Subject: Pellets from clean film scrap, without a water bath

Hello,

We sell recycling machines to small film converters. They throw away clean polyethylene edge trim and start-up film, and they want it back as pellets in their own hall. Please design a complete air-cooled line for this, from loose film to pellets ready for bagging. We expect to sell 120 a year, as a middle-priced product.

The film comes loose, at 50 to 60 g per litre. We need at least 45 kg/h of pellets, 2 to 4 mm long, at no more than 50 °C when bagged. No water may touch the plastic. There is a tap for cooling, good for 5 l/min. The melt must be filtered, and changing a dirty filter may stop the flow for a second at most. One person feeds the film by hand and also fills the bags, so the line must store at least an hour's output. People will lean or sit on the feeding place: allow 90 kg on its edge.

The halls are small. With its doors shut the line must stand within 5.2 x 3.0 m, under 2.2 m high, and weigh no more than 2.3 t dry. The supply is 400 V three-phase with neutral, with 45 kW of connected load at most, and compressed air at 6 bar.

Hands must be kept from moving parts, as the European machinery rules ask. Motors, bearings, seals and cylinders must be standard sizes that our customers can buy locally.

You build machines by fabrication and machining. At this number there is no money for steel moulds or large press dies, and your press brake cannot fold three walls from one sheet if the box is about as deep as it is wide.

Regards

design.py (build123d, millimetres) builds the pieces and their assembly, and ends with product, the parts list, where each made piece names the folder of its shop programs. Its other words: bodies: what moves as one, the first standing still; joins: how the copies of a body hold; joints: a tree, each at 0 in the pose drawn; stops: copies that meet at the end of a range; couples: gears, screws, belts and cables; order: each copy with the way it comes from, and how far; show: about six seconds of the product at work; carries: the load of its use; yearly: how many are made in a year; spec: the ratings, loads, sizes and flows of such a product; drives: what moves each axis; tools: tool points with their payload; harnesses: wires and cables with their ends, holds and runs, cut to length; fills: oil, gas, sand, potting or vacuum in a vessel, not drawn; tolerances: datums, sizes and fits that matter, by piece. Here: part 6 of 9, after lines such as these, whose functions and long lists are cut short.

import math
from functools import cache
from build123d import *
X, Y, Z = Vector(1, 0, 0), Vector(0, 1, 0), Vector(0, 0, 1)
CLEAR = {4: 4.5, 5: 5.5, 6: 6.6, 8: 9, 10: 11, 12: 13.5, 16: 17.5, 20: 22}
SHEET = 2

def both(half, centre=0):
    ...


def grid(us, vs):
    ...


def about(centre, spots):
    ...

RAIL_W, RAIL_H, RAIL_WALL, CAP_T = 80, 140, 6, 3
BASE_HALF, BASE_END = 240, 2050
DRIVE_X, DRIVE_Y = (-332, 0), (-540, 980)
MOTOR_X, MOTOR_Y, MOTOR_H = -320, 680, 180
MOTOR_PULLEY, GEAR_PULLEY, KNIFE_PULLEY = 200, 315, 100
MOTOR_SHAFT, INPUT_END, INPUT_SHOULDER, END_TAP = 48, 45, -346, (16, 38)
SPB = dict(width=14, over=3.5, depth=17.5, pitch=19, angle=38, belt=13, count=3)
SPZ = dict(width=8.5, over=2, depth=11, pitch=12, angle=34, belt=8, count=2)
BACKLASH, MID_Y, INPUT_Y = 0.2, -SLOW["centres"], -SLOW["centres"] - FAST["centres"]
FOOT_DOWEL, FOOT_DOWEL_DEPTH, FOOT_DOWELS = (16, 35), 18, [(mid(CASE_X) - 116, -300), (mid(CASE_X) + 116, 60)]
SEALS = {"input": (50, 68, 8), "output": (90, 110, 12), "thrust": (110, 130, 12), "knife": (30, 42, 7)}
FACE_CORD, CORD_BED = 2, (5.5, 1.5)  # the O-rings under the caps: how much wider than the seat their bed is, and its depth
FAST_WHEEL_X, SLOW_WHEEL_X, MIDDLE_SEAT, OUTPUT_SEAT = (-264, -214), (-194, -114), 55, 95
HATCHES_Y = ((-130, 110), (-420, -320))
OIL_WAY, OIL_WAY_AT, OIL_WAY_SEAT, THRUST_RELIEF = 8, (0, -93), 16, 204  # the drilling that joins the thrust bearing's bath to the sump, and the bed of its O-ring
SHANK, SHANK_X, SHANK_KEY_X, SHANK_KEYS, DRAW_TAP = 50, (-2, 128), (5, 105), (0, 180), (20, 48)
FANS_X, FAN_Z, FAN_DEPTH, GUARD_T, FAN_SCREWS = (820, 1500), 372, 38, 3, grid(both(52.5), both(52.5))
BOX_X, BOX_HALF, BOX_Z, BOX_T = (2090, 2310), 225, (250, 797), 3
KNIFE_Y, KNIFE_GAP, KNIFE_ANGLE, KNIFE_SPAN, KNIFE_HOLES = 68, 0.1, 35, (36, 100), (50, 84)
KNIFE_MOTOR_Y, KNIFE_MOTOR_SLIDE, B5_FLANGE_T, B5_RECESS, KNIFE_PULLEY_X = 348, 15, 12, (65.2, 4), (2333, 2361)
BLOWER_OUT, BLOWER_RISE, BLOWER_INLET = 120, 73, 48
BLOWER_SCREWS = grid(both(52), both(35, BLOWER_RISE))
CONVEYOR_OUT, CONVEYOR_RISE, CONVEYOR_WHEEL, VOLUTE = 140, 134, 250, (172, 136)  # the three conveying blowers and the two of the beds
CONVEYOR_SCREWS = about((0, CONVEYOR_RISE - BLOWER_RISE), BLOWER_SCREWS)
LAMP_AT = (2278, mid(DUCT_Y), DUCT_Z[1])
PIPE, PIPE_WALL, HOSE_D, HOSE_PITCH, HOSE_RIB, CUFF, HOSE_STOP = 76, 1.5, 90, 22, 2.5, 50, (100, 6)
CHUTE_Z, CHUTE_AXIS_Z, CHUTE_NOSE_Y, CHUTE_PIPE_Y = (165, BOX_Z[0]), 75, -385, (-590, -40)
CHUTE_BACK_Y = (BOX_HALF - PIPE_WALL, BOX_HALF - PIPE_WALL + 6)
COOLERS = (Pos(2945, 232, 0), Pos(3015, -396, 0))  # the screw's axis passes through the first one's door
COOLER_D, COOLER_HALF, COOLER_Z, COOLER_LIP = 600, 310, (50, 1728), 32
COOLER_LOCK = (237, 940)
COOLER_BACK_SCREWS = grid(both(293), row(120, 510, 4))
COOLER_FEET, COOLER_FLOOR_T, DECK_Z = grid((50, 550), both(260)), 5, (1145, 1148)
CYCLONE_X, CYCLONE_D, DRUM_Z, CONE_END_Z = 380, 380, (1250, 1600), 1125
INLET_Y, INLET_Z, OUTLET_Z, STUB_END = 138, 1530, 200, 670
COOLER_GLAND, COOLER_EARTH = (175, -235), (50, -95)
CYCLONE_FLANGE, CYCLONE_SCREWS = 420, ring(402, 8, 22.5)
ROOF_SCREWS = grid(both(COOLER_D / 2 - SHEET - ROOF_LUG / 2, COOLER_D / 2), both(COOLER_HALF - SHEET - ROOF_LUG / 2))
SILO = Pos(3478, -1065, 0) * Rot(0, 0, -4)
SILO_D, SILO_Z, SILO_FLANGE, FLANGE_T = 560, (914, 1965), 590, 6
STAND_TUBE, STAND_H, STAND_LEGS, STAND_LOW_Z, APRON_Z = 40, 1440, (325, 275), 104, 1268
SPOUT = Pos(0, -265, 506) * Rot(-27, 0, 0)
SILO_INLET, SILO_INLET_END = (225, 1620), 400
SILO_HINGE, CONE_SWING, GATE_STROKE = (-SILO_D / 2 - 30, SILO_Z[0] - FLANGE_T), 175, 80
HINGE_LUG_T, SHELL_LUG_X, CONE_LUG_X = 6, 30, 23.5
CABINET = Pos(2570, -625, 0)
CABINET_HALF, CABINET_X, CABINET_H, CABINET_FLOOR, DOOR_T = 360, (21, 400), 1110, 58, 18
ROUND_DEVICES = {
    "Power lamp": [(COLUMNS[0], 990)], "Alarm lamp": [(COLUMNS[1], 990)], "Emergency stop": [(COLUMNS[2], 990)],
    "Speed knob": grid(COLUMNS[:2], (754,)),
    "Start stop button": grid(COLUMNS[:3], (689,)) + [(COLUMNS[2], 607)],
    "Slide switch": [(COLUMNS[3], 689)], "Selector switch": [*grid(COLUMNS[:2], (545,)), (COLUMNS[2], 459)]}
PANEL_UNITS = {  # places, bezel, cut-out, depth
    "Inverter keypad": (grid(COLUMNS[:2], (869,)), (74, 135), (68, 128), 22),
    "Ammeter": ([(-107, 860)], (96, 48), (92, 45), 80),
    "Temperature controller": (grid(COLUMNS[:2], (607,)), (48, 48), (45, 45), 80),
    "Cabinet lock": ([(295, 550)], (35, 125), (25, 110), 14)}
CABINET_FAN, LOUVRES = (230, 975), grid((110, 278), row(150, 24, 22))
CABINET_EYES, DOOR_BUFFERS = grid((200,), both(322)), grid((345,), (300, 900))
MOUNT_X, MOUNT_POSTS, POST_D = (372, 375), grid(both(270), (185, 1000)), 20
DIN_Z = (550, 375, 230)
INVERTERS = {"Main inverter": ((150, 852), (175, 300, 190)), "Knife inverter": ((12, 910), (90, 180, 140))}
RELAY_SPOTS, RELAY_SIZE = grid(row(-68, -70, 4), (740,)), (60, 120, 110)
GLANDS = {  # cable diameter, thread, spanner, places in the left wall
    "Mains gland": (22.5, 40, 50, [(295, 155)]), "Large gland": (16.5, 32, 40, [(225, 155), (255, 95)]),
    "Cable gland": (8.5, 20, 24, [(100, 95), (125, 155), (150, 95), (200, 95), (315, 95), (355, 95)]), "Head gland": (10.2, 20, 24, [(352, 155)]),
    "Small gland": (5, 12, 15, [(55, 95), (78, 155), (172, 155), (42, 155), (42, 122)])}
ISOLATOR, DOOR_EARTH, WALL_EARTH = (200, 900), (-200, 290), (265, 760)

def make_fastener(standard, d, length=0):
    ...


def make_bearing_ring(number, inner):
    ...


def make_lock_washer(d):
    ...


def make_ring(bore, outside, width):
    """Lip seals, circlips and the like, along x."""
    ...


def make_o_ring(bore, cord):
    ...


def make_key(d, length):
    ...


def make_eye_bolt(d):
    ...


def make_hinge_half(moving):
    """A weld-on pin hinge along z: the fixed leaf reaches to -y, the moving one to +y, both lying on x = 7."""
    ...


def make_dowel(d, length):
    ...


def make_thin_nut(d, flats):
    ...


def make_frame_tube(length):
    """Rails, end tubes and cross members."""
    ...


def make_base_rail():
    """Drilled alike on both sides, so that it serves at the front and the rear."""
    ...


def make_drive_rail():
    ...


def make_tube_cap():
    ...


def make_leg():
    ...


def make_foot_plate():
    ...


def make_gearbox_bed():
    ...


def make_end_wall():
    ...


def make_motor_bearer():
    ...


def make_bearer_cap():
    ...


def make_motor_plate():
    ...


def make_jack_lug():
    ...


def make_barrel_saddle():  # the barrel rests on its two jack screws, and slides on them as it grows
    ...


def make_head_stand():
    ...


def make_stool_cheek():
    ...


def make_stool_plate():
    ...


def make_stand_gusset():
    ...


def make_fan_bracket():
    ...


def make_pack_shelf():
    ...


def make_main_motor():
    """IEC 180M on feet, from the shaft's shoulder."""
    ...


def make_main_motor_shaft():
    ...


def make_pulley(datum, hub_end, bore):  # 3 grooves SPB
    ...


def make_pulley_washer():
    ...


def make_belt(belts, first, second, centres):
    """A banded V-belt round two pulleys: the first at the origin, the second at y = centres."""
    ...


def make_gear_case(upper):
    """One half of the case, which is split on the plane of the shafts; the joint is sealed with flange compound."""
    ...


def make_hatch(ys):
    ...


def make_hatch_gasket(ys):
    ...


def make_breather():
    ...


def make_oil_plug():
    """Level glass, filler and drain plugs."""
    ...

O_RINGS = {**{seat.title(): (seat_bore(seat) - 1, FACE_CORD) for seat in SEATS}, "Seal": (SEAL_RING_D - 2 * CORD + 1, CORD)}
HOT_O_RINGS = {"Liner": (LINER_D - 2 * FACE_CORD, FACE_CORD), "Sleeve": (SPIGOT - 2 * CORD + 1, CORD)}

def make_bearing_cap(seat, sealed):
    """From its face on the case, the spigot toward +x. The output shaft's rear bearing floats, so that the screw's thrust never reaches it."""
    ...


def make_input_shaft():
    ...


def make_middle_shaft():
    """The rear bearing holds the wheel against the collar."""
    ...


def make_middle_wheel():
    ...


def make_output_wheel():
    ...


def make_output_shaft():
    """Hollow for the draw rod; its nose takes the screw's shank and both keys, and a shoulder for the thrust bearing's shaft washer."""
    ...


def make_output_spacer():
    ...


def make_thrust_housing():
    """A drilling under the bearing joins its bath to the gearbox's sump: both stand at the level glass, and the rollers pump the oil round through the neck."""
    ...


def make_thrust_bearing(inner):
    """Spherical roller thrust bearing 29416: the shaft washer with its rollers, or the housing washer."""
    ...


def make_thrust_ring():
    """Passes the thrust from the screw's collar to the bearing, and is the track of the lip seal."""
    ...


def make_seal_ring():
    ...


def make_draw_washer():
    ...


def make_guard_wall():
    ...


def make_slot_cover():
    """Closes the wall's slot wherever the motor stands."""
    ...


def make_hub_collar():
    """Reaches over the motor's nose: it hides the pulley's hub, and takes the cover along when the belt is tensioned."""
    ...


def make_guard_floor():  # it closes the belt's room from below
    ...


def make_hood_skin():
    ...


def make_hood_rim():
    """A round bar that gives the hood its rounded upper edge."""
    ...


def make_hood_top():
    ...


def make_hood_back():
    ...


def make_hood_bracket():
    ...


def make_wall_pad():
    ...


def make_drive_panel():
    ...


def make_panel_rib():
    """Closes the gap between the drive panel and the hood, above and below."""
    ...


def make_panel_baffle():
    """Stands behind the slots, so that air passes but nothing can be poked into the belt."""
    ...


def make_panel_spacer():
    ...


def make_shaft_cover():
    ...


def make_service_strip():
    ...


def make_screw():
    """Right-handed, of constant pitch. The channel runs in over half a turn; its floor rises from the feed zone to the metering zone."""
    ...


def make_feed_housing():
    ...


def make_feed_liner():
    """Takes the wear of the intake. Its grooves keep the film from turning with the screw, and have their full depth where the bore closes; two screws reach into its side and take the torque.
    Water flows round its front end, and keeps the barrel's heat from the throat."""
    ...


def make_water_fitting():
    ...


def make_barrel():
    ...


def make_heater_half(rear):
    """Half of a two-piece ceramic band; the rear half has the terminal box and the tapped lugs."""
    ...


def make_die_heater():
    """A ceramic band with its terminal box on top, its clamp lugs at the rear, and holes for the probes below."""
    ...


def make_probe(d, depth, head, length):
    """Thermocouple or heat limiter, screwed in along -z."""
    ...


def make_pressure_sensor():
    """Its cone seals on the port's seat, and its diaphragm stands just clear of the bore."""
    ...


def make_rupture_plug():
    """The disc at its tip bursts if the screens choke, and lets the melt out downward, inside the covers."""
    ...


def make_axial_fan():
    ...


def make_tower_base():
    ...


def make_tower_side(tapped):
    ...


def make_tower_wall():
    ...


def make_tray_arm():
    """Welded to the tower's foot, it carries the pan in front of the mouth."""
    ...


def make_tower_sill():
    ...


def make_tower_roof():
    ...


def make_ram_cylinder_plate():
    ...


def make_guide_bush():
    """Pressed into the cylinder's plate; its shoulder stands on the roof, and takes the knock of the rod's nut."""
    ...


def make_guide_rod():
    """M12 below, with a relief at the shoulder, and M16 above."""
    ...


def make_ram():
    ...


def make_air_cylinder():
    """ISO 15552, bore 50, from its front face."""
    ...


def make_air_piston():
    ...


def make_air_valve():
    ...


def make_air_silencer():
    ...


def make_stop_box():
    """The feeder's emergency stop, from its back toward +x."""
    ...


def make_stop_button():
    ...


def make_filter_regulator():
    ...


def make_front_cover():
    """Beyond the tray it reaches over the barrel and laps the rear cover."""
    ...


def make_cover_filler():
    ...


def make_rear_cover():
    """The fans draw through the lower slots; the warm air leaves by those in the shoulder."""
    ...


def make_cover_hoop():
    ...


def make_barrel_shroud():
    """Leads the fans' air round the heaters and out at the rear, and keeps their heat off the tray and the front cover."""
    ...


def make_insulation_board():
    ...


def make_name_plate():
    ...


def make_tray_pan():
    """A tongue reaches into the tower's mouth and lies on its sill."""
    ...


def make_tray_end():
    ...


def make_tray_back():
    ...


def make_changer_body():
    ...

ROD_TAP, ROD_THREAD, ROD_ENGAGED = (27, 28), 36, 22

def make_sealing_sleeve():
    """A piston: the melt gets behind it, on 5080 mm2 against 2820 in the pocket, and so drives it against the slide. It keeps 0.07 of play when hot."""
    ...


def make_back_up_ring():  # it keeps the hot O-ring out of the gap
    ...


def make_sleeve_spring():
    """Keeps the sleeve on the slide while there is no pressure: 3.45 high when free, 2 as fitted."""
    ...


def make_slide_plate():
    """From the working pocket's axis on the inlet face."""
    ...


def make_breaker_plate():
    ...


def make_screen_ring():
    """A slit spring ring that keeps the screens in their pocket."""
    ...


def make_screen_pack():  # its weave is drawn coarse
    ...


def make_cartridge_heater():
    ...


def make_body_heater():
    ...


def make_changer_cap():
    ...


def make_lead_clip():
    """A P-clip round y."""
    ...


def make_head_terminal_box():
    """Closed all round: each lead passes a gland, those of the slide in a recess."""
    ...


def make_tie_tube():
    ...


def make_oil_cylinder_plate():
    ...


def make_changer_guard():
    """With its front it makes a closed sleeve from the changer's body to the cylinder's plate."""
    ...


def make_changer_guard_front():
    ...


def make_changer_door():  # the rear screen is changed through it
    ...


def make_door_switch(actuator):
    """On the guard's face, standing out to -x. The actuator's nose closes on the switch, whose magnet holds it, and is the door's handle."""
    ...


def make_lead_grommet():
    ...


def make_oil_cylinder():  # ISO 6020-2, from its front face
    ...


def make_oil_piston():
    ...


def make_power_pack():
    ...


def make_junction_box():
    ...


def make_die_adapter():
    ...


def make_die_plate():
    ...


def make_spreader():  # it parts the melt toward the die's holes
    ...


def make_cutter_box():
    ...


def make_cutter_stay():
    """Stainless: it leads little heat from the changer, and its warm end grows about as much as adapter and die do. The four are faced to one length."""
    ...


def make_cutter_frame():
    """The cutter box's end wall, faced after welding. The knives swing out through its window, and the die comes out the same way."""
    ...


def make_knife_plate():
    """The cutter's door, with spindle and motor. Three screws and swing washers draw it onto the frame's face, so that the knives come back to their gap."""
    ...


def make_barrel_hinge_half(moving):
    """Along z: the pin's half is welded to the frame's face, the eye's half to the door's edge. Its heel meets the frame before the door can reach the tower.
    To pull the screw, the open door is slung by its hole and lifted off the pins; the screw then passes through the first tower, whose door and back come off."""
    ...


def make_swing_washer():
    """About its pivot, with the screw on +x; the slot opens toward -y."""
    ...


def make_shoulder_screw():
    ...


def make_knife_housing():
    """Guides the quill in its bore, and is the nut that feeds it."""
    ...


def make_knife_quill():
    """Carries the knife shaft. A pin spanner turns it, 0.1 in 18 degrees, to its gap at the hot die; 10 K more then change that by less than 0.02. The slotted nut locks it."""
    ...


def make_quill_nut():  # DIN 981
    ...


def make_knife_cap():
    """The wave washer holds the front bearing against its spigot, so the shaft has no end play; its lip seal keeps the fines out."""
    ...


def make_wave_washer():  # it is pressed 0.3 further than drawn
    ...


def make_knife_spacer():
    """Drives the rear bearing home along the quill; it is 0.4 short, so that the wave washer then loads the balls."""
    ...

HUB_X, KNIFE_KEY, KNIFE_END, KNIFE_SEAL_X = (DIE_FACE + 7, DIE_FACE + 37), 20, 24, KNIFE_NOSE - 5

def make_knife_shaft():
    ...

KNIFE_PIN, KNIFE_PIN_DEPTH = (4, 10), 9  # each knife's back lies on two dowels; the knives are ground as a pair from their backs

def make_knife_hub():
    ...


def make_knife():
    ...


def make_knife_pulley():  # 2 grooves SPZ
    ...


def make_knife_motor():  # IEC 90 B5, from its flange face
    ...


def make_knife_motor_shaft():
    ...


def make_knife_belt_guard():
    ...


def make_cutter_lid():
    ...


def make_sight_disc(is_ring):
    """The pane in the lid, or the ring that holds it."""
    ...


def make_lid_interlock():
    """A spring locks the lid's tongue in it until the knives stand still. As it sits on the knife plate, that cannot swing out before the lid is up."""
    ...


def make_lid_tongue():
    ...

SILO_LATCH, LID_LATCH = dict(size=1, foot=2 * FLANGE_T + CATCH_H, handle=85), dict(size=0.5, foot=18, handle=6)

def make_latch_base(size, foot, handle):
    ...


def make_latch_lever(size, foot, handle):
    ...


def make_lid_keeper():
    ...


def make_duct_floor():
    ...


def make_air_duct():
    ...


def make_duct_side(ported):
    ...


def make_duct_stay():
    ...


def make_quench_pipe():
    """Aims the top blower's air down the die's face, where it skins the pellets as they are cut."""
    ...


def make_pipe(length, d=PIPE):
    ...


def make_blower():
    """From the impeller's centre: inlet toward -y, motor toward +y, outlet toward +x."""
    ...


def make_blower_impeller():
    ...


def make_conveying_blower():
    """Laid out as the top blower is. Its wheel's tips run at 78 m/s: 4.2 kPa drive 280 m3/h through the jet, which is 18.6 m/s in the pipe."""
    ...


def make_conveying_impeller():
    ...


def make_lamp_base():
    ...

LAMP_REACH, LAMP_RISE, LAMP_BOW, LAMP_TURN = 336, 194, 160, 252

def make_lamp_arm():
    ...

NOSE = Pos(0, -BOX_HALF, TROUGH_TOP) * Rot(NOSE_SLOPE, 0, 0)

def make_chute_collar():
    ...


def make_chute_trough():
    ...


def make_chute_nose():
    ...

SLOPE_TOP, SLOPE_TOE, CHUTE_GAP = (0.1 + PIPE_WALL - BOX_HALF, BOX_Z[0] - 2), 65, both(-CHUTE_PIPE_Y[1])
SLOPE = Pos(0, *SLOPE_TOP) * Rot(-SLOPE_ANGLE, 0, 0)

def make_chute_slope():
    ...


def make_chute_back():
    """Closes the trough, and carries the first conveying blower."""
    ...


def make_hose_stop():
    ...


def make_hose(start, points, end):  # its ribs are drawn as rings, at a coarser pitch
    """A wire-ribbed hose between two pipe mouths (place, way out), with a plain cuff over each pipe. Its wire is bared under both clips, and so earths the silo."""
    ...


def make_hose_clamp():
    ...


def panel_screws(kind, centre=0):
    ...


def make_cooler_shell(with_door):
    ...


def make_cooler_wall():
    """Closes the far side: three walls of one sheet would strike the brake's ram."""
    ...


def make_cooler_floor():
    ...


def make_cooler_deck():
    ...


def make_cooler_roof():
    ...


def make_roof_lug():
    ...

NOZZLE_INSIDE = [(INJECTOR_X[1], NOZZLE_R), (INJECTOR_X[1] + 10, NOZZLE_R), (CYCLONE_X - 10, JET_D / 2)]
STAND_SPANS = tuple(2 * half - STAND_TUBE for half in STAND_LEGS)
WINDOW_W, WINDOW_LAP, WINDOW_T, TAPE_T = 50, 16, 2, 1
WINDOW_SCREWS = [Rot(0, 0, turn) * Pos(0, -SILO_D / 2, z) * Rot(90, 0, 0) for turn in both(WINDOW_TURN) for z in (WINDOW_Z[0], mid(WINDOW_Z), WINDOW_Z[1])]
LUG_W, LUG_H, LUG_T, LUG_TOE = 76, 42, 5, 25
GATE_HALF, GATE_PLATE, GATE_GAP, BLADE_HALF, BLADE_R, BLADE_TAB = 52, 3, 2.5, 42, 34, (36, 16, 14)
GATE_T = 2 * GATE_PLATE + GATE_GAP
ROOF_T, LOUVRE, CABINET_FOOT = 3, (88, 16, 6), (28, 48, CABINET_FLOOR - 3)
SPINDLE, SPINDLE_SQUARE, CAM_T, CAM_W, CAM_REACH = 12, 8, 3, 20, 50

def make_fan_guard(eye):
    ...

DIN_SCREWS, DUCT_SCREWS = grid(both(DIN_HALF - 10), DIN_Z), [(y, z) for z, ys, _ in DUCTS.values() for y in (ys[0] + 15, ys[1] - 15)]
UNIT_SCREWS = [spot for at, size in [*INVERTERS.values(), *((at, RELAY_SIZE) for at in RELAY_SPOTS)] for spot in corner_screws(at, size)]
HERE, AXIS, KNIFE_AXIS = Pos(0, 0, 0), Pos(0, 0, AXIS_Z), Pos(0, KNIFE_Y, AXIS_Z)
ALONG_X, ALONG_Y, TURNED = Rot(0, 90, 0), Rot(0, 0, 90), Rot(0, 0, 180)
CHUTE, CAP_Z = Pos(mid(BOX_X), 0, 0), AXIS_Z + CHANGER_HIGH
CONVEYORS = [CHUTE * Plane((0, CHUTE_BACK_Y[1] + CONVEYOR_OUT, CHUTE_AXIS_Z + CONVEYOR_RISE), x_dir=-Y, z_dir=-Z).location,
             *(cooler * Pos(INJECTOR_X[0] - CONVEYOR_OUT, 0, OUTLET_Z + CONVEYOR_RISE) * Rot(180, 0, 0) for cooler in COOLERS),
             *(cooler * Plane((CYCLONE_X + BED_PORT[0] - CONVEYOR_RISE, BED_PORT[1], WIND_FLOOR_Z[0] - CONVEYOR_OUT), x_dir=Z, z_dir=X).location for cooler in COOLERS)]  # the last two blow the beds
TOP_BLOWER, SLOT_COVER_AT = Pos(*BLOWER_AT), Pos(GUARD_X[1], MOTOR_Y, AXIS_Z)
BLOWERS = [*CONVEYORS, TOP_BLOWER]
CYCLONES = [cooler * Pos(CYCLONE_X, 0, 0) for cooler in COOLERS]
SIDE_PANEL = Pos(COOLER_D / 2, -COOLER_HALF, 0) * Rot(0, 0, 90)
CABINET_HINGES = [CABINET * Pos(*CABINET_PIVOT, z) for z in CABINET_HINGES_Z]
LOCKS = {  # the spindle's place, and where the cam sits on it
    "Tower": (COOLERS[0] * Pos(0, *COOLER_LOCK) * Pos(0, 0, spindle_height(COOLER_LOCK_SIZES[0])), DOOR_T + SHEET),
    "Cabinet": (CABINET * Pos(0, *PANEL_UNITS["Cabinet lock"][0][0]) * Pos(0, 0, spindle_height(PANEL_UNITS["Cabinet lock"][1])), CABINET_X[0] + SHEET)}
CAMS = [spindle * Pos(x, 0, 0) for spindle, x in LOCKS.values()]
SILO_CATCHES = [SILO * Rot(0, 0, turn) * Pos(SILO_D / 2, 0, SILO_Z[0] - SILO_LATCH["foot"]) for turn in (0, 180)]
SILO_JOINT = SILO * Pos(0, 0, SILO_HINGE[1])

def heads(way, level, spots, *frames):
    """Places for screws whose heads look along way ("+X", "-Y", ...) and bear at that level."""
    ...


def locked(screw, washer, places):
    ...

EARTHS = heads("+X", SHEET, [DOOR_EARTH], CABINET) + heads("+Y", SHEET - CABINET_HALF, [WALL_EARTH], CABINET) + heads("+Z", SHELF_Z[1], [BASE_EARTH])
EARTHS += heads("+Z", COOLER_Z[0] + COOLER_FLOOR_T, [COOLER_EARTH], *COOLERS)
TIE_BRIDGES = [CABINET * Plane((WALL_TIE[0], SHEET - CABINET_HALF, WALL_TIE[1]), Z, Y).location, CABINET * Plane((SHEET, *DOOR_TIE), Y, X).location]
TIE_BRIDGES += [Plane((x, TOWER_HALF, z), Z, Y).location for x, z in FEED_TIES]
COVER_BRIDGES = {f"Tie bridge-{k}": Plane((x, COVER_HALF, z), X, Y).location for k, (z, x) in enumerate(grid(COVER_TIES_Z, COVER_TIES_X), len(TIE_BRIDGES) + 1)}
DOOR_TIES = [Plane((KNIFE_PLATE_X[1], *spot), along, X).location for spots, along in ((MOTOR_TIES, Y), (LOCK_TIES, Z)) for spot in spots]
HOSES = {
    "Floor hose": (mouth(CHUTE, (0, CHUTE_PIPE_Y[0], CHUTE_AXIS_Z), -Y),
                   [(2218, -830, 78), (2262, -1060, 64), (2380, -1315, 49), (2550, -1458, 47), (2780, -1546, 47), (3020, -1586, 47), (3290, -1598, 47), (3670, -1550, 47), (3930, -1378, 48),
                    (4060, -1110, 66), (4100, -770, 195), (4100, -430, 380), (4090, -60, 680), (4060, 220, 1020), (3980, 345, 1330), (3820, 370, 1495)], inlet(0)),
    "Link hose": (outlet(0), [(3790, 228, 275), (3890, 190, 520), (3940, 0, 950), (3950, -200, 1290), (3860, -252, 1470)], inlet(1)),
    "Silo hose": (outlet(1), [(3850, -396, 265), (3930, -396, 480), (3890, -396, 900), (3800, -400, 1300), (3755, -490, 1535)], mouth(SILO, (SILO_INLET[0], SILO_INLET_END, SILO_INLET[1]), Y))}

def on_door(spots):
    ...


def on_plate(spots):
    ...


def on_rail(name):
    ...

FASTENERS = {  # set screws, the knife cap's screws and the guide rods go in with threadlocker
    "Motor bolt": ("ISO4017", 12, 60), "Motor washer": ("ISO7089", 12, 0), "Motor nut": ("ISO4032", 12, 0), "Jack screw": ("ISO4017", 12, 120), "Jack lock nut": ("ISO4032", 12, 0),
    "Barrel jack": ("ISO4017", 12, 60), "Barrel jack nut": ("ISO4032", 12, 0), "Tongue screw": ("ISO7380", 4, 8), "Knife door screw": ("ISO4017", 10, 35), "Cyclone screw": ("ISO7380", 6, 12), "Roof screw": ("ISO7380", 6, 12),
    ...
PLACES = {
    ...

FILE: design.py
    "Inlet guard": [frame * Pos(0, -BLOWER_INLET, 0) * Rot(90, 0, 0) for frame in BLOWERS] + heads("+Y", SHEET + FAN_DEPTH - CABINET_HALF, [CABINET_FAN], CABINET),
    "Inlet guard screw": heads("-Y", -BLOWER_INLET - GUARD_T, FAN_SCREWS, *BLOWERS),
    **locked("Blower screw", "Blower lock washer", heads("-X", CONVEYOR_OUT - 4, CONVEYOR_SCREWS, *CONVEYORS) + heads("-X", BLOWER_OUT - 4, BLOWER_SCREWS, TOP_BLOWER)),
    "Lamp base": [Pos(*LAMP_AT)],
    "Lamp nut": heads("-Z", LAMP_AT[2] - BOX_T, [LAMP_AT[:2]]),
    "Lamp arm": [Pos(*LAMP_AT) * Rot(0, 0, LAMP_TURN)],
    "Chute collar": [CHUTE, CHUTE * Rot(0, 0, 180)],
    "Chute trough": [CHUTE],
    "Chute nose": [CHUTE * NOSE],
    "Chute back": [CHUTE],
    "Chute slope": [CHUTE * SLOPE, CHUTE * TURNED * SLOPE],
    "Feed pipe": [CHUTE * Pos(0, CHUTE_GAP[1], CHUTE_AXIS_Z) * ALONG_Y],
    "Chute pipe": [CHUTE * Pos(0, CHUTE_PIPE_Y[0], CHUTE_AXIS_Z) * ALONG_Y],
    "Hose stop": [CHUTE * Pos(0, CHUTE_PIPE_Y[0] + CUFF + 0.5, CHUTE_AXIS_Z) * ALONG_Y],
    "Floor hose": [HERE],
    "Link hose": [HERE],
    "Silo hose": [HERE],
    "Hose clamp": [Plane(place - way * 25, x_dir=way, z_dir=Z).location for run in HOSES.values() for place, way in run[::2]],
    # Cooling towers
    "First tower shell": [COOLERS[0]],
    "Second tower shell": [COOLERS[1]],
    "Tower far wall": COOLERS,
    "Tower floor": [cooler * Pos(0, 0, COOLER_Z[0]) for cooler in COOLERS],
    "Tower deck": list(COOLERS),
    "Tower top": [cooler * Pos(0, 0, COOLER_Z[1]) for cooler in COOLERS],
    "Roof lug": [cooler * Pos(x, y, COOLER_Z[1]) for cooler in COOLERS for x, y in ROOF_SCREWS],
    "Roof screw": heads("+Z", COOLER_Z[1] + SHEET, ROOF_SCREWS, *COOLERS),
    "Tower back": [cooler * Pos(COOLER_D, 0, 0) for cooler in COOLERS],
    "Tower front panel": list(COOLERS),
    "Tower side panel": [cooler * SIDE_PANEL for cooler in COOLERS],
    "Tower sign": list(COOLERS),
    **{name: [place for cooler in COOLERS for kind, frame in (("front", cooler), ("side", cooler * SIDE_PANEL)) for place in heads(facing, level, panel_screws(kind), frame)]
       for name, facing, level in (("Tower panel nut", "+X", SHEET), ("Tower panel screw", "-X", -SHEET))},
    "Tower back nut": heads("-X", COOLER_D - SHEET, COOLER_BACK_SCREWS, *COOLERS),
    "Tower back screw": heads("+X", COOLER_D + SHEET, COOLER_BACK_SCREWS, *COOLERS),
    "Tower door": [COOLERS[0]],
    "Tower door stop": [COOLERS[0]],
    "Tower lock": [COOLERS[0] * Pos(0, *COOLER_LOCK)],
    "Tower lock handle": [LOCKS["Tower"][0]],
    "Levelling foot": [cooler * Pos(x, y, 0) for cooler in COOLERS for x, y in COOLER_FEET],
    "Foot nut": heads("+Z", COOLER_Z[0] + COOLER_FLOOR_T, COOLER_FEET, *COOLERS),
    "Foot lock nut": heads("-Z", COOLER_Z[0], COOLER_FEET, *COOLERS),
    "Cyclone drum": CYCLONES,
    "Cyclone cone": CYCLONES,
    "Cyclone lid": [at * Pos(0, 0, DRUM_Z[1]) for at in CYCLONES],
    "Cyclone flange": [at * Pos(0, 0, DRUM_Z[1]) for at in CYCLONES],
    "Cyclone screw": heads("+Z", DRUM_Z[1] + PIPE_WALL, CYCLONE_SCREWS, *CYCLONES),
    "Vent pipe": [at * Pos(0, 0, DRUM_Z[1] + 60) * Rot(0, 90, 0) for at in CYCLONES] + [SILO * Pos(0, 0, SILO_Z[1] + PIPE_WALL) * Rot(0, 90, 0)],
    "Vent screen": [at * Pos(0, 0, DRUM_Z[1] + 60) * Rot(0, -90, 0) for at in CYCLONES] + [SILO * Pos(0, 0, SILO_Z[1] + PIPE_WALL) * Rot(0, -90, 0)],
    "Cyclone inlet": [at * Pos(0, INLET_Y, INLET_Z) for at in CYCLONES],
    "Drop pipe": CYCLONES,
    "Bed drum": CYCLONES,
    "Bed screen": CYCLONES,
    "Wind box floor": CYCLONES,
    "Injector pipe": [cooler * Pos(0, 0, OUTLET_Z) for cooler in COOLERS],
    "Injector nozzle": [*(cooler * Pos(0, 0, OUTLET_Z) for cooler in COOLERS), CHUTE * Pos(0, CHUTE_GAP[1] - 15, CHUTE_AXIS_Z) * Rot(0, 0, -90) * Pos(-NOZZLE_INSIDE[-1][0], 0, 0)],
    "Injector plate": list(COOLERS),
    # Silo and stand
    "Stand leg": [SILO * Pos(x, y, STAND_H / 2) * ALONG_X for x, y in grid(both(STAND_LEGS[0]), both(STAND_LEGS[1]))],
    "Stand cap": [SILO * Pos(x, y, z) for z in (0, STAND_H - CAP_T) for x, y in grid(both(STAND_LEGS[0]), both(STAND_LEGS[1]))],
    "Stand top rail": [SILO * Pos(x, 0, STAND_H - STAND_TUBE / 2) * ALONG_Y for x in both(STAND_LEGS[0])],
    "Bolt sleeve": [SILO * Pos(x, 0, STAND_H) * ALONG_X for x in both(STAND_LEGS[0])],
    "Stand low rail": [SILO * Pos(x, 0, STAND_LOW_Z) * ALONG_Y for x in both(STAND_LEGS[0])],
    "Stand tie": [SILO * Pos(0, y, STAND_LOW_Z) for y in (0, STAND_LEGS[1])],
    "Stand apron": [SILO * Pos(x, 0, 0) for x in both(STAND_LEGS[0] + 13)],
    "Foot gusset": [SILO * Pos(x, 0, 0) * Rot(0, 0, turn) * Pos(0, -STAND_SPANS[1] / 2, 0) for x in both(STAND_LEGS[0] + 12) for turn in (0, 180)],
    "Silo shell": [SILO],
    "Silo lid": [SILO * Pos(0, 0, SILO_Z[1])],
    "Silo inlet": [SILO * Pos(SILO_INLET[0], 0, SILO_INLET[1]) * ALONG_Y],
    "Window tape": [SILO],
    "Silo window": [SILO],
    "Window frame": [SILO],
    "Window screw": [SILO * screw * Pos(0, 0, TAPE_T + WINDOW_T + PIPE_WALL) for screw in WINDOW_SCREWS],
    "Window nut": heads("-Z", -PIPE_WALL, [(0, 0)], *(SILO * screw for screw in WINDOW_SCREWS)),
    "Silo flange": [SILO_JOINT, SILO_JOINT * Pos(0, 0, -FLANGE_T)],
    "Silo lug": [SILO, SILO * TURNED],
    "Silo bolt": heads("+Z", STAND_H + LUG_T, grid(both(STAND_LEGS[0]), (0,)), SILO),
    "Silo nut": heads("-Z", STAND_H - STAND_TUBE, grid(both(STAND_LEGS[0]), (0,)), SILO),
    "Right silo cone half": [SILO],
    "Left silo cone half": [SILO],
    "Gate plate": [SILO * SPOUT * Pos(0, 0, z) for z in (-GATE_PLATE, -GATE_T)],
    "Gate spacer": [SILO * SPOUT * Pos(0, 0, -GATE_PLATE - GATE_GAP)],
    "Gate blade": [SILO * SPOUT],
    "Spout": [SILO * SPOUT * Pos(0, 0, -GATE_T) * ALONG_X],
    "Silo hinge lug": [SILO_JOINT * Pos(x, 0, 0) for x in both(SHELL_LUG_X)],
    "Cone hinge lug": [SILO_JOINT * Pos(x, 0, 0) * Rot(0, 180, 0) for x in both(CONE_LUG_X)],
    "Silo hinge bolt": heads("-X", -SHELL_LUG_X - HINGE_LUG_T / 2, [SILO_HINGE], SILO),
    "Silo hinge nut": heads("+X", SHELL_LUG_X + HINGE_LUG_T / 2, [SILO_HINGE], SILO),
    "Silo catch": SILO_CATCHES,
    "Silo latch base": SILO_CATCHES,
    "Silo latch lever": SILO_CATCHES,
    "Silo latch grip": SILO_CATCHES,
    # Control cabinet
    "Cabinet shell": [CABINET],
    "Cabinet roof": [CABINET * Pos(0, 0, CABINET_H - ROOF_T)],
    "Cabinet floor": [CABINET * Pos(0, 0, CABINET_FLOOR)],
    "Cabinet header": [CABINET],
    "Cabinet sill": [CABINET],
    "Cabinet door": [CABINET],
    "Cabinet hinge pin half": CABINET_HINGES,
    "Cabinet hinge eye half": CABINET_HINGES,
    "Cabinet eye bolt": [CABINET * Pos(x, y, CABINET_H) * Rot(0, 0, -60) for x, y in CABINET_EYES],
    "Cabinet eye nut": heads("-Z", CABINET_H - ROOF_T, CABINET_EYES, CABINET),

    "Power lamp": on_door(ROUND_DEVICES["Power lamp"]),
    "Alarm lamp": on_door(ROUND_DEVICES["Alarm lamp"]),
    "Emergency stop": on_door(ROUND_DEVICES["Emergency stop"]),
    "Speed knob": on_door(ROUND_DEVICES["Speed knob"]),
    "Start stop button": on_door(ROUND_DEVICES["Start stop button"]),
    "Slide switch": on_door(ROUND_DEVICES["Slide switch"]),
    "Selector switch": on_door(ROUND_DEVICES["Selector switch"]),
    "Contact block": on_door(spot for spots in ROUND_DEVICES.values() for spot in spots),
    "Inverter keypad": on_door(PANEL_UNITS["Inverter keypad"][0]),
    "Ammeter": on_door(PANEL_UNITS["Ammeter"][0]),
    "Temperature controller": on_door(PANEL_UNITS["Temperature controller"][0]),
    "Cabinet lock": on_door(PANEL_UNITS["Cabinet lock"][0]),
    "Cabinet lock handle": [LOCKS["Cabinet"][0]],
    "Lock cam": CAMS,
    **locked("Cam screw", "Cam lock washer", heads("+X", CAM_T, [(0, 0)], *CAMS)),
    "Door buffer": on_door(DOOR_BUFFERS),
    "Cabinet fan": heads("+Y", -CABINET_HALF + SHEET, [CABINET_FAN], CABINET),
    "Fan guard": heads("-Y", -CABINET_HALF, [CABINET_FAN], CABINET),
    "Cabinet fan screw": heads("+Y", SHEET + FAN_DEPTH + GUARD_T - CABINET_HALF, about(CABINET_FAN, FAN_SCREWS), CABINET),
    "Mounting post": [CABINET * Pos(MOUNT_X[1], y, z) for y, z in MOUNT_POSTS],
    "Mounting plate": [CABINET],
    "Mounting plate screw": heads("-X", MOUNT_X[0], MOUNT_POSTS, CABINET),
    "Main inverter": on_plate([INVERTERS["Main inverter"][0]]),
    "Knife inverter": on_plate([INVERTERS["Knife inverter"][0]]),
    "Solid state relay": on_plate(RELAY_SPOTS),
    "Unit screw": heads("-X", MOUNT_X[0] - 3, UNIT_SCREWS, CABINET),
    "DIN rail": on_plate(grid((0,), DIN_Z)),
    "DIN rail screw": heads("-X", MOUNT_X[0] - 1, DIN_SCREWS, CABINET),
    "Upper duct": on_plate([(0, 0)]),
    "Middle duct": on_plate([(0, 0)]),
    "Lower duct": on_plate([(0, 0)]),
    "Duct screw": heads("-X", MOUNT_X[0] - 2, DUCT_SCREWS, CABINET),
    "Main breaker": on_rail("Main breaker"),
    "Main contactor": on_rail("Main contactor"),
    "Motor breaker": on_rail("Motor breaker"),
    "Heater breaker": on_rail("Heater breaker"),
    "Head breaker": on_rail("Head breaker"),
    "Knife breaker": on_rail("Knife breaker"),
    "Control supply": on_rail("Control supply"),
    "Motor contactor": on_rail("Motor contactor"),
    "Safety relay": on_rail("Safety relay"),
    "Standstill monitor": on_rail("Standstill monitor"),
    "Zone controller": on_rail("Zone controller"),
    "Ram timer": on_rail("Ram timer"),
    "Terminal strip": on_rail("Terminal strip"),
    "Earth terminal": on_rail("Earth terminal"),
    "Mains gland": heads("+Y", CABINET_HALF, GLANDS["Mains gland"][3], CABINET),
    "Mains gland nut": heads("-Y", CABINET_HALF - SHEET, GLANDS["Mains gland"][3], CABINET),
    "Large gland": heads("+Y", CABINET_HALF, GLANDS["Large gland"][3], CABINET),
    "Large gland nut": heads("-Y", CABINET_HALF - SHEET, GLANDS["Large gland"][3], CABINET),
    "Cable gland": heads("+Y", CABINET_HALF, GLANDS["Cable gland"][3], CABINET) + heads("+Z", COOLER_Z[0] + COOLER_FLOOR_T, [COOLER_GLAND], *COOLERS),
    "Head gland": heads("+Y", CABINET_HALF, GLANDS["Head gland"][3], CABINET),
    "Cable gland nut": heads("-Y", CABINET_HALF - SHEET, GLANDS["Cable gland"][3] + GLANDS["Head gland"][3], CABINET),
    "Small gland": heads("+Y", CABINET_HALF, GLANDS["Small gland"][3], CABINET),
    "Small gland nut": heads("-Y", CABINET_HALF - SHEET, GLANDS["Small gland"][3], CABINET),
    "Tie bridge": [*TIE_BRIDGES, *COVER_BRIDGES.values(), *DOOR_TIES],
    "Earth stud": EARTHS,
    "Earth nut": [stud * Pos(0, 0, 2) for stud in EARTHS],
    "Isolator handle": [CABINET * Pos(ISOLATOR[0], CABINET_HALF, ISOLATOR[1]) * Rot(0, 0, -90)],
    "Isolator switch": [CABINET * Pos(ISOLATOR[0], CABINET_HALF, ISOLATOR[1]) * Rot(0, 0, -90)],
}

SHARED = {  # a standard part that serves in several places is one line of the parts list
    "Button screw M4x8": ("Lead clip screw", "Inlet guard screw", "Tongue screw", "Door switch screw", "Name plate screw"),
    "Button screw M4x12": ("Sight screw", "Window screw"),
    "Button screw M5x10": ("Air unit screw", "Stop box screw", "Terminal box screw", "Knife screw", "Tower panel screw", "Tower back screw", "Unit screw", "DIN rail screw", "Duct screw"),
    "Button screw M6x12": ("Hood screw", "Junction box screw", "Blower screw", "Cyclone screw", "Roof screw", "Slot cover screw", "Changer guard screw"),
    "Hex screw M8x16": ("Panel screw", "Power pack screw", "Mounting plate screw"),
    "Hex screw M12x60": ("Motor bolt", "Barrel jack"),
    "Socket screw M16x50": ("Barrel front screw", "Changer cylinder screw"),
    "Socket screw M12x45": ("Thrust housing screw", "Barrel rear screw"),
    "Clinch nut M4": ("Fan bracket nut", "Name plate nut", "Lid nut"),
    "Clinch nut M5": ("Strip nut", "Tower panel nut", "Tower back nut", "Shaft cover nut"),
    "Clinch nut M6": ("Hood nut", "Blower nut", "Slot cover nut"),
    "Socket screw M6x20": ("Heater screw", "Guard wall screw", "Hoop screw"),
    "Grey screw M6x12": ("Cover screw", "Tray screw"),
    "Hex screw M10x35": ("Knife door screw", "Knife motor bolt", "Bonding screw"),
    "Socket screw M4x50": ("Barrel fan screw", "Cabinet fan screw"),
    "Countersunk screw M8x25": ("Hatch screw", "Knife housing screw"),
    "Hex screw M16x45": ("Liner screw", "Pulley bolt"),
    "Socket screw M8x35": ("Ram cylinder screw", "Changer cap screw"),
    "Lock washer M5": ("Knife lock washer", "Cam lock washer"),
    "Oil plug": ("Drain plug", "Filler plug"),
    "Black screw M5x10": ("Strip screw", "Shaft cover screw"),
    "Nut M10": ("Bonding nut", "Knife motor nut", "Lamp nut", "Silo nut"),
    "Nut M12": ("Motor nut", "Jack lock nut", "Barrel jack nut", "Foot nut", "Foot lock nut", "Wall bolt nut")}
LISTED_AS = {use: name for name, uses in SHARED.items() for use in uses}
FASTENERS |= {name: FASTENERS[uses[0]] for name, uses in SHARED.items() if uses[0] in FASTENERS}
PLACES |= {name: [place for use in uses for place in PLACES[use]] for name, uses in SHARED.items()}


def placed(name, piece=None):
    piece = piece or make_fastener(*FASTENERS[name])
    return [place * piece for place in PLACES[name]]


if __name__ == "__main__":
    assembly = Compound(children=[
        *placed("Foot plate", make_foot_plate()),  # Foot plate
        *placed("Leg", make_leg()),  # Leg
        *placed("Drive rail", make_drive_rail()),  # Drive rail
        *placed("Drive end tube", make_frame_tube(-DRIVE_X[0] - 2 * CAP_T)),  # Drive end tube
        *placed("Base rail", make_base_rail()),  # Base rail
        *placed("Cross member", make_frame_tube(2 * (BASE_HALF - RAIL_W))),  # Cross member
        *placed("Tube cap", make_tube_cap()),  # Tube cap
        *placed("Gearbox bed", make_gearbox_bed()),  # Gearbox bed
        *placed("End wall", make_end_wall()),  # End wall
        *placed("Motor bearer", make_motor_bearer()),  # Motor bearer
        *placed("Bearer cap", make_bearer_cap()),  # Bearer cap
        *placed("Motor plate", make_motor_plate()),  # Motor plate
        *placed("Jack lug", make_jack_lug()),  # Jack lug
        *placed("Barrel saddle", make_barrel_saddle()),  # Barrel saddle
        *placed("Head stand", make_head_stand()),  # Head stand
        *placed("Stool cheek", make_stool_cheek()),  # Stool cheek
        *placed("Stool plate", make_stool_plate()),  # Stool plate
        *placed("Stand gusset", make_stand_gusset()),  # Stand gusset
        *placed("Fan bracket", make_fan_bracket()),  # Fan bracket
        *placed("Pack shelf", make_pack_shelf()),  # Pack shelf
        *placed("Bonding washer"),  # Bonding washer
        *placed("Eye bolt", make_eye_bolt(12)),  # Eye bolt
        *placed("Main motor", make_main_motor()),  # Main motor
        *placed("Main motor shaft", make_main_motor_shaft()),  # Main motor shaft
        *placed("Hex screw M12x60"),  # Hex screw M12x60
        *placed("Motor washer"),  # Motor washer
        *placed("Jack screw"),  # Jack screw
        *placed("Motor pulley", make_pulley(MOTOR_PULLEY, MOTOR_X, MOTOR_SHAFT)),  # Motor pulley
        *placed("Gearbox pulley", make_pulley(GEAR_PULLEY, INPUT_SHOULDER, INPUT_END)),  # Gearbox pulley
        *placed("Pulley key", make_key(MOTOR_SHAFT, 70)),  # Pulley key
        *placed("Pulley washer", make_pulley_washer()),  # Pulley washer
        *placed("Pulley lock washer", make_lock_washer(16)),  # Pulley lock washer
        *placed("Main belt", make_belt(SPB, GEAR_PULLEY, MOTOR_PULLEY, MOTOR_Y - INPUT_Y)),  # Main belt
        *placed("Lower gear case", make_gear_case(False)),  # Lower gear case
        *placed("Upper gear case", make_gear_case(True)),  # Upper gear case
        *placed("Case bolt"),  # Case bolt
        *placed("Split bolt"),  # Split bolt
        *placed("Split dowel", make_dowel(10, 30)),  # Split dowel
        *placed("Foot dowel", make_dowel(*FOOT_DOWEL)),  # Foot dowel
        *placed("Large hatch gasket", make_hatch_gasket(HATCHES_Y[0])),  # Large hatch gasket
        *placed("Small hatch gasket", make_hatch_gasket(HATCHES_Y[1])),  # Small hatch gasket
        *placed("Large hatch", make_hatch(HATCHES_Y[0])),  # Large hatch
        *placed("Small hatch", make_hatch(HATCHES_Y[1])),  # Small hatch
        *placed("Countersunk screw M8x25"),  # Countersunk screw M8x25
        *placed("Breather", make_breather()),  # Breather
        *placed("Oil level glass", make_oil_plug()),  # Oil level glass
        *placed("Oil plug", make_oil_plug()),  # Oil plug
        *placed("Input shaft", make_input_shaft()),  # Input shaft
        *placed("Middle shaft", make_middle_shaft()),  # Middle shaft
        *placed("Middle wheel", make_middle_wheel()),  # Middle wheel
        *placed("Middle key", make_key(MIDDLE_SEAT, 50)),  # Middle key
        *placed("Output shaft", make_output_shaft()),  # Output shaft
        *placed("Output wheel", make_output_wheel()),  # Output wheel
        *placed("Output key", make_key(OUTPUT_SEAT, 80)),  # Output key
        *placed("Output spacer", make_output_spacer()),  # Output spacer
        *placed("Input bearing inner", make_bearing_ring("6210", True)),  # Input bearing inner
        *placed("Input bearing outer", make_bearing_ring("6210", False)),  # Input bearing outer
        *placed("Middle bearing inner", make_bearing_ring("6310", True)),  # Middle bearing inner
        *placed("Middle bearing outer", make_bearing_ring("6310", False)),  # Middle bearing outer
        *placed("Output bearing inner", make_bearing_ring("6218", True)),  # Output bearing inner
        *placed("Output bearing outer", make_bearing_ring("6218", False)),  # Output bearing outer
        *placed("Input cap", make_bearing_cap("input", True)),  # Input cap
        *placed("Input end cap", make_bearing_cap("input", False)),  # Input end cap
        *placed("Middle cap", make_bearing_cap("middle", False)),  # Middle cap
        *placed("Output cap", make_bearing_cap("output", True)),  # Output cap
        *placed("Cap screw"),  # Cap screw
        *placed("Input O-ring", make_o_ring(*O_RINGS["Input"])),  # Input O-ring
        *placed("Middle O-ring", make_o_ring(*O_RINGS["Middle"])),  # Middle O-ring
        *placed("Output O-ring", make_o_ring(*O_RINGS["Output"])),  # Output O-ring
        *placed("Input seal", make_ring(*SEALS["input"])),  # Input seal
        *placed("Output seal", make_ring(*SEALS["output"])),  # Output seal
        *placed("Thrust housing", make_thrust_housing()),  # Thrust housing
        *placed("Thrust bearing inner", make_thrust_bearing(True)),  # Thrust bearing inner
        *placed("Thrust bearing outer", make_thrust_bearing(False)),  # Thrust bearing outer
        *placed("Thrust ring", make_thrust_ring()),  # Thrust ring
        *placed("Seal ring", make_seal_ring()),  # Seal ring
        *placed("Thrust seal", make_ring(*SEALS["thrust"])),  # Thrust seal
        *placed("Oil way O-ring", make_o_ring(OIL_WAY_SEAT - 2 * FACE_CORD, FACE_CORD)),  # Oil way O-ring
        *placed("Seal O-ring", make_o_ring(*O_RINGS["Seal"])),  # Seal O-ring
        *placed("Guard wall", make_guard_wall()),  # Guard wall
        *placed("Guard floor", make_guard_floor()),  # Guard floor
        *placed("Slot cover", make_slot_cover()),  # Slot cover
        *placed("Hub collar", make_hub_collar()),  # Hub collar
        *placed("Shaft cover", make_shaft_cover()),  # Shaft cover
        *placed("Hood skin", make_hood_skin()),  # Hood skin
        *placed("Hood rim", make_hood_rim()),  # Hood rim
        *placed("Hood top", make_hood_top()),  # Hood top
        *placed("Hood back", make_hood_back()),  # Hood back
        *placed("Hood bracket", make_hood_bracket()),  # Hood bracket
        *placed("Wall pad", make_wall_pad()),  # Wall pad
        *placed("Upper wall bolt"),  # Upper wall bolt
        *placed("Lower wall bolt"),  # Lower wall bolt
        *placed("Drive panel", make_drive_panel()),  # Drive panel
        *placed("Panel rib", make_panel_rib()),  # Panel rib
        *placed("Panel baffle", make_panel_baffle()),  # Panel baffle
        *placed("Panel spacer", make_panel_spacer()),  # Panel spacer
        *placed("Service strip", make_service_strip()),  # Service strip
        *placed("Black screw M5x10"),  # Black screw M5x10
        *placed("Feed housing", make_feed_housing()),  # Feed housing
        *placed("Feed liner", make_feed_liner()),  # Feed liner
        *placed("Liner O-ring", make_o_ring(*HOT_O_RINGS["Liner"])),  # Liner O-ring
        *placed("Water fitting", make_water_fitting()),  # Water fitting
        *placed("Feed housing screw"),  # Feed housing screw
        *placed("Hex screw M16x45"),  # Hex screw M16x45
        *placed("Barrel", make_barrel()),  # Barrel
        *placed("Socket screw M16x50"),  # Socket screw M16x50
        *placed("Extruder screw", make_screw()),  # Extruder screw
        *placed("Screw key", make_key(SHANK, 100)),  # Screw key
        *placed("Draw rod"),  # Draw rod
        *placed("Draw washer", make_draw_washer()),  # Draw washer
        *placed("Draw nut"),  # Draw nut
        *placed("Barrel heater", make_heater_half(True)),  # Barrel heater
        *placed("Heater front half", make_heater_half(False)),  # Heater front half
        *placed("Socket screw M6x20"),  # Socket screw M6x20
        *placed("Thermocouple", make_probe(8, 16, 12, 40)),  # Thermocouple
        *placed("Heat limiter", make_probe(8, 16, 18, 30)),  # Heat limiter
        *placed("Pressure sensor", make_pressure_sensor()),  # Pressure sensor
        *placed("Rupture plug", make_rupture_plug()),  # Rupture plug
        *placed("Barrel fan", make_axial_fan()),  # Barrel fan
        *placed("Socket screw M4x50"),  # Socket screw M4x50
        *placed("Tower base", make_tower_base()),  # Tower base
        *placed("Left tower side", make_tower_side(False)),  # Left tower side
        *placed("Right tower side", make_tower_side(True)),  # Right tower side
        *placed("Tower wall", make_tower_wall()),  # Tower wall
        *placed("Tower sill", make_tower_sill()),  # Tower sill
        *placed("Tray arm", make_tray_arm()),  # Tray arm
        *placed("Tower roof", make_tower_roof()),  # Tower roof
        *placed("Ram cylinder plate", make_ram_cylinder_plate()),  # Ram cylinder plate
        *placed("Tower screw"),  # Tower screw
        *placed("Guide bush", make_guide_bush()),  # Guide bush
        *placed("Guide rod", make_guide_rod()),  # Guide rod
        *placed("Guide rod nut"),  # Guide rod nut
        *placed("Ram", make_ram()),  # Ram
        *placed("Ram cylinder", make_air_cylinder()),  # Ram cylinder
        *placed("Ram piston", make_air_piston()),  # Ram piston
        *placed("Ram lock nut", make_thin_nut(16, 24)),  # Ram lock nut
        *placed("Socket screw M8x35"),  # Socket screw M8x35
        *placed("Air valve", make_air_valve()),  # Air valve
        *placed("Air silencer", make_air_silencer()),  # Air silencer
        *placed("Filter regulator", make_filter_regulator()),  # Filter regulator
        *placed("Feed stop box", make_stop_box()),  # Feed stop box
        *placed("Feed stop button", make_stop_button()),  # Feed stop button
        *placed("Cover hoop", make_cover_hoop()),  # Cover hoop
        *placed("Barrel shroud", make_barrel_shroud()),  # Barrel shroud
        *placed("Insulation board", make_insulation_board()),  # Insulation board
        *placed("Insulation screw"),  # Insulation screw
        *placed("Insulation washer"),  # Insulation washer
        *placed("Insulation nut"),  # Insulation nut
        *placed("Front cover", make_front_cover()),  # Front cover
        *placed("Cover filler", make_cover_filler()),  # Cover filler
        *placed("Rear cover", make_rear_cover()),  # Rear cover
        *placed("Grey screw M6x12"),  # Grey screw M6x12
        *placed("Name plate", make_name_plate()),  # Name plate
        *placed("Tray pan", make_tray_pan()),  # Tray pan
        *placed("Tray end", make_tray_end()),  # Tray end
        *placed("Tray back", make_tray_back()),  # Tray back
        *placed("Changer body", make_changer_body()),  # Changer body
        *placed("Body heater", make_body_heater()),  # Body heater
        *placed("Sealing sleeve", make_sealing_sleeve()),  # Sealing sleeve
        *placed("Sleeve O-ring", make_o_ring(*HOT_O_RINGS["Sleeve"])),  # Sleeve O-ring
        *placed("Back-up ring", make_back_up_ring()),  # Back-up ring
        *placed("Sleeve spring", make_sleeve_spring()),  # Sleeve spring
        *placed("Slide plate", make_slide_plate()),  # Slide plate
        *placed("Breaker plate", make_breaker_plate()),  # Breaker plate
        *placed("Screen pack", make_screen_pack()),  # Screen pack
        *placed("Screen ring", make_screen_ring()),  # Screen ring
        *placed("Breaker pin", make_dowel(4, 12)),  # Breaker pin
        *placed("Cartridge heater", make_cartridge_heater()),  # Cartridge heater
        *placed("Cartridge set screw"),  # Cartridge set screw
        *placed("Changer cap", make_changer_cap()),  # Changer cap
        *placed("Head terminal box", make_head_terminal_box()),  # Head terminal box
        *placed("Lead clip", make_lead_clip()),  # Lead clip
        *placed("Tie tube", make_tie_tube()),  # Tie tube
        *placed("Oil cylinder plate", make_oil_cylinder_plate()),  # Oil cylinder plate
        *placed("Changer guard", make_changer_guard()),  # Changer guard
        *placed("Changer guard front", make_changer_guard_front()),  # Changer guard front
        *placed("Changer door", make_changer_door()),  # Changer door
        *placed("Door switch", make_door_switch(False)),  # Door switch
        *placed("Door switch actuator", make_door_switch(True)),  # Door switch actuator
        *placed("Lead grommet", make_lead_grommet()),  # Lead grommet
        *placed("Tie bolt"),  # Tie bolt
        *placed("Changer cylinder", make_oil_cylinder()),  # Changer cylinder
        *placed("Changer piston", make_oil_piston()),  # Changer piston
        *placed("Rod lock nut", make_thin_nut(ROD_TAP[0], 41)),  # Rod lock nut
        *placed("Power pack", make_power_pack()),  # Power pack
        *placed("Junction box", make_junction_box()),  # Junction box
        *placed("Die adapter", make_die_adapter()),  # Die adapter
        *placed("Die plate", make_die_plate()),  # Die plate
        *placed("Spreader", make_spreader()),  # Spreader
        *placed("Die bolt"),  # Die bolt
        *placed("Die heater", make_die_heater()),  # Die heater
        *placed("Cutter box", make_cutter_box()),  # Cutter box
        *placed("Cutter frame", make_cutter_frame()),  # Cutter frame
        *placed("Knife plate", make_knife_plate()),  # Knife plate
        *placed("Barrel hinge pin half", make_barrel_hinge_half(False)),  # Barrel hinge pin half
        *placed("Barrel hinge eye half", make_barrel_hinge_half(True)),  # Barrel hinge eye half
        *placed("Hex screw M10x35"),  # Hex screw M10x35
        *placed("Swing washer", make_swing_washer()),  # Swing washer
        *placed("Shoulder screw", make_shoulder_screw()),  # Shoulder screw
        *placed("Cutter stay", make_cutter_stay()),  # Cutter stay
        *placed("Stay screw"),  # Stay screw
        *placed("Knife housing", make_knife_housing()),  # Knife housing
        *placed("Knife quill", make_knife_quill()),  # Knife quill
        *placed("Quill lock nut", make_quill_nut()),  # Quill lock nut
        *placed("Knife housing cap", make_knife_cap()),  # Knife housing cap
        *placed("Knife seal", make_ring(*SEALS["knife"])),  # Knife seal
        *placed("Knife cap screw"),  # Knife cap screw
        *placed("Knife shaft", make_knife_shaft()),  # Knife shaft
        *placed("Knife bearing inner", make_bearing_ring("6206", True)),  # Knife bearing inner
        *placed("Knife bearing outer", make_bearing_ring("6206", False)),  # Knife bearing outer
        *placed("Wave washer", make_wave_washer()),  # Wave washer
        *placed("Knife bearing spacer", make_knife_spacer()),  # Knife bearing spacer
        *placed("Knife key", make_key(KNIFE_END, KNIFE_KEY)),  # Knife key
        *placed("Knife hub", make_knife_hub()),  # Knife hub
        *placed("Knife pin", make_dowel(*KNIFE_PIN)),  # Knife pin
        *placed("Hub set screw"),  # Hub set screw
        *placed("Knife", make_knife()),  # Knife
        *placed("Lock washer M5", make_lock_washer(5)),  # Lock washer M5
        *placed("Knife pulley", make_knife_pulley()),  # Knife pulley
        *placed("Pulley set screw"),  # Pulley set screw
        *placed("Knife belt", make_belt(SPZ, KNIFE_PULLEY, KNIFE_PULLEY, KNIFE_MOTOR_Y - KNIFE_Y)),  # Knife belt
        *placed("Knife motor", make_knife_motor()),  # Knife motor
        *placed("Knife motor shaft", make_knife_motor_shaft()),  # Knife motor shaft
        *placed("Knife belt guard", make_knife_belt_guard()),  # Knife belt guard
        *placed("Belt guard screw"),  # Belt guard screw
        *placed("Cutter lid", make_cutter_lid()),  # Cutter lid
        *placed("Sight pane", make_sight_disc(False)),  # Sight pane
        *placed("Sight ring", make_sight_disc(True)),  # Sight ring
        *placed("Hinge pin half", make_hinge_half(False)),  # Hinge pin half
        *placed("Hinge eye half", make_hinge_half(True)),  # Hinge eye half
        *placed("Lid latch base", make_latch_base(**LID_LATCH)),  # Lid latch base
        *placed("Lid latch lever", make_latch_lever(**LID_LATCH)),  # Lid latch lever
        *placed("Lid keeper", make_lid_keeper()),  # Lid keeper
        *placed("Lid interlock", make_lid_interlock()),  # Lid interlock
        *placed("Lid tongue", make_lid_tongue()),  # Lid tongue
        *placed("Interlock screw"),  # Interlock screw
        *placed("Air duct", make_air_duct()),  # Air duct
        *placed("Duct floor", make_duct_floor()),  # Duct floor
        *placed("Duct front", make_duct_side(True)),  # Duct front
        *placed("Duct back", make_duct_side(False)),  # Duct back
        *placed("Quench pipe", make_quench_pipe()),  # Quench pipe
        *placed("Duct stay", make_duct_stay()),  # Duct stay
        *placed("Blower", make_blower()),  # Blower
        *placed("Blower impeller", make_blower_impeller()),  # Blower impeller
        *placed("Conveying blower", make_conveying_blower()),  # Conveying blower
        *placed("Conveying impeller", make_conveying_impeller()),  # Conveying impeller
        *placed("Inlet guard", make_fan_guard(CLEAR[4])),  # Inlet guard
        *placed("Blower lock washer", make_lock_washer(6)),  # Blower lock washer
        *placed("Lamp base", make_lamp_base()),  # Lamp base
        *placed("Lamp arm", make_lamp_arm()),  # Lamp arm
        *placed("Chute collar", make_chute_collar()),  # Chute collar
        *placed("Chute trough", make_chute_trough()),  # Chute trough
        *placed("Chute nose", make_chute_nose()),  # Chute nose
        *placed("Chute back", make_chute_back()),  # Chute back
        *placed("Chute slope", make_chute_slope()),  # Chute slope
        *placed("Feed pipe", make_pipe(CHUTE_BACK_Y[0] - CHUTE_GAP[1])),  # Feed pipe
        *placed("Chute pipe", make_pipe(CHUTE_PIPE_Y[1] - CHUTE_PIPE_Y[0])),  # Chute pipe
        *placed("Hose stop", make_hose_stop()),  # Hose stop
        *placed("Floor hose", make_hose(*HOSES["Floor hose"])),  # Floor hose
        *placed("Link hose", make_hose(*HOSES["Link hose"])),  # Link hose
        *placed("Silo hose", make_hose(*HOSES["Silo hose"])),  # Silo hose
        *placed("Hose clamp", make_hose_clamp()),  # Hose clamp
        *placed("First tower shell", make_cooler_shell(True)),  # First tower shell
        *placed("Second tower shell", make_cooler_shell(False)),  # Second tower shell

        *placed("Tower far wall", make_cooler_wall()),  # Tower far wall
        *placed("Tower floor", make_cooler_floor()),  # Tower floor
        *placed("Tower deck", make_cooler_deck()),  # Tower deck
        *placed("Tower top", make_cooler_roof()),  # Tower top
        *placed("Roof lug", make_roof_lug()),  # Roof lug
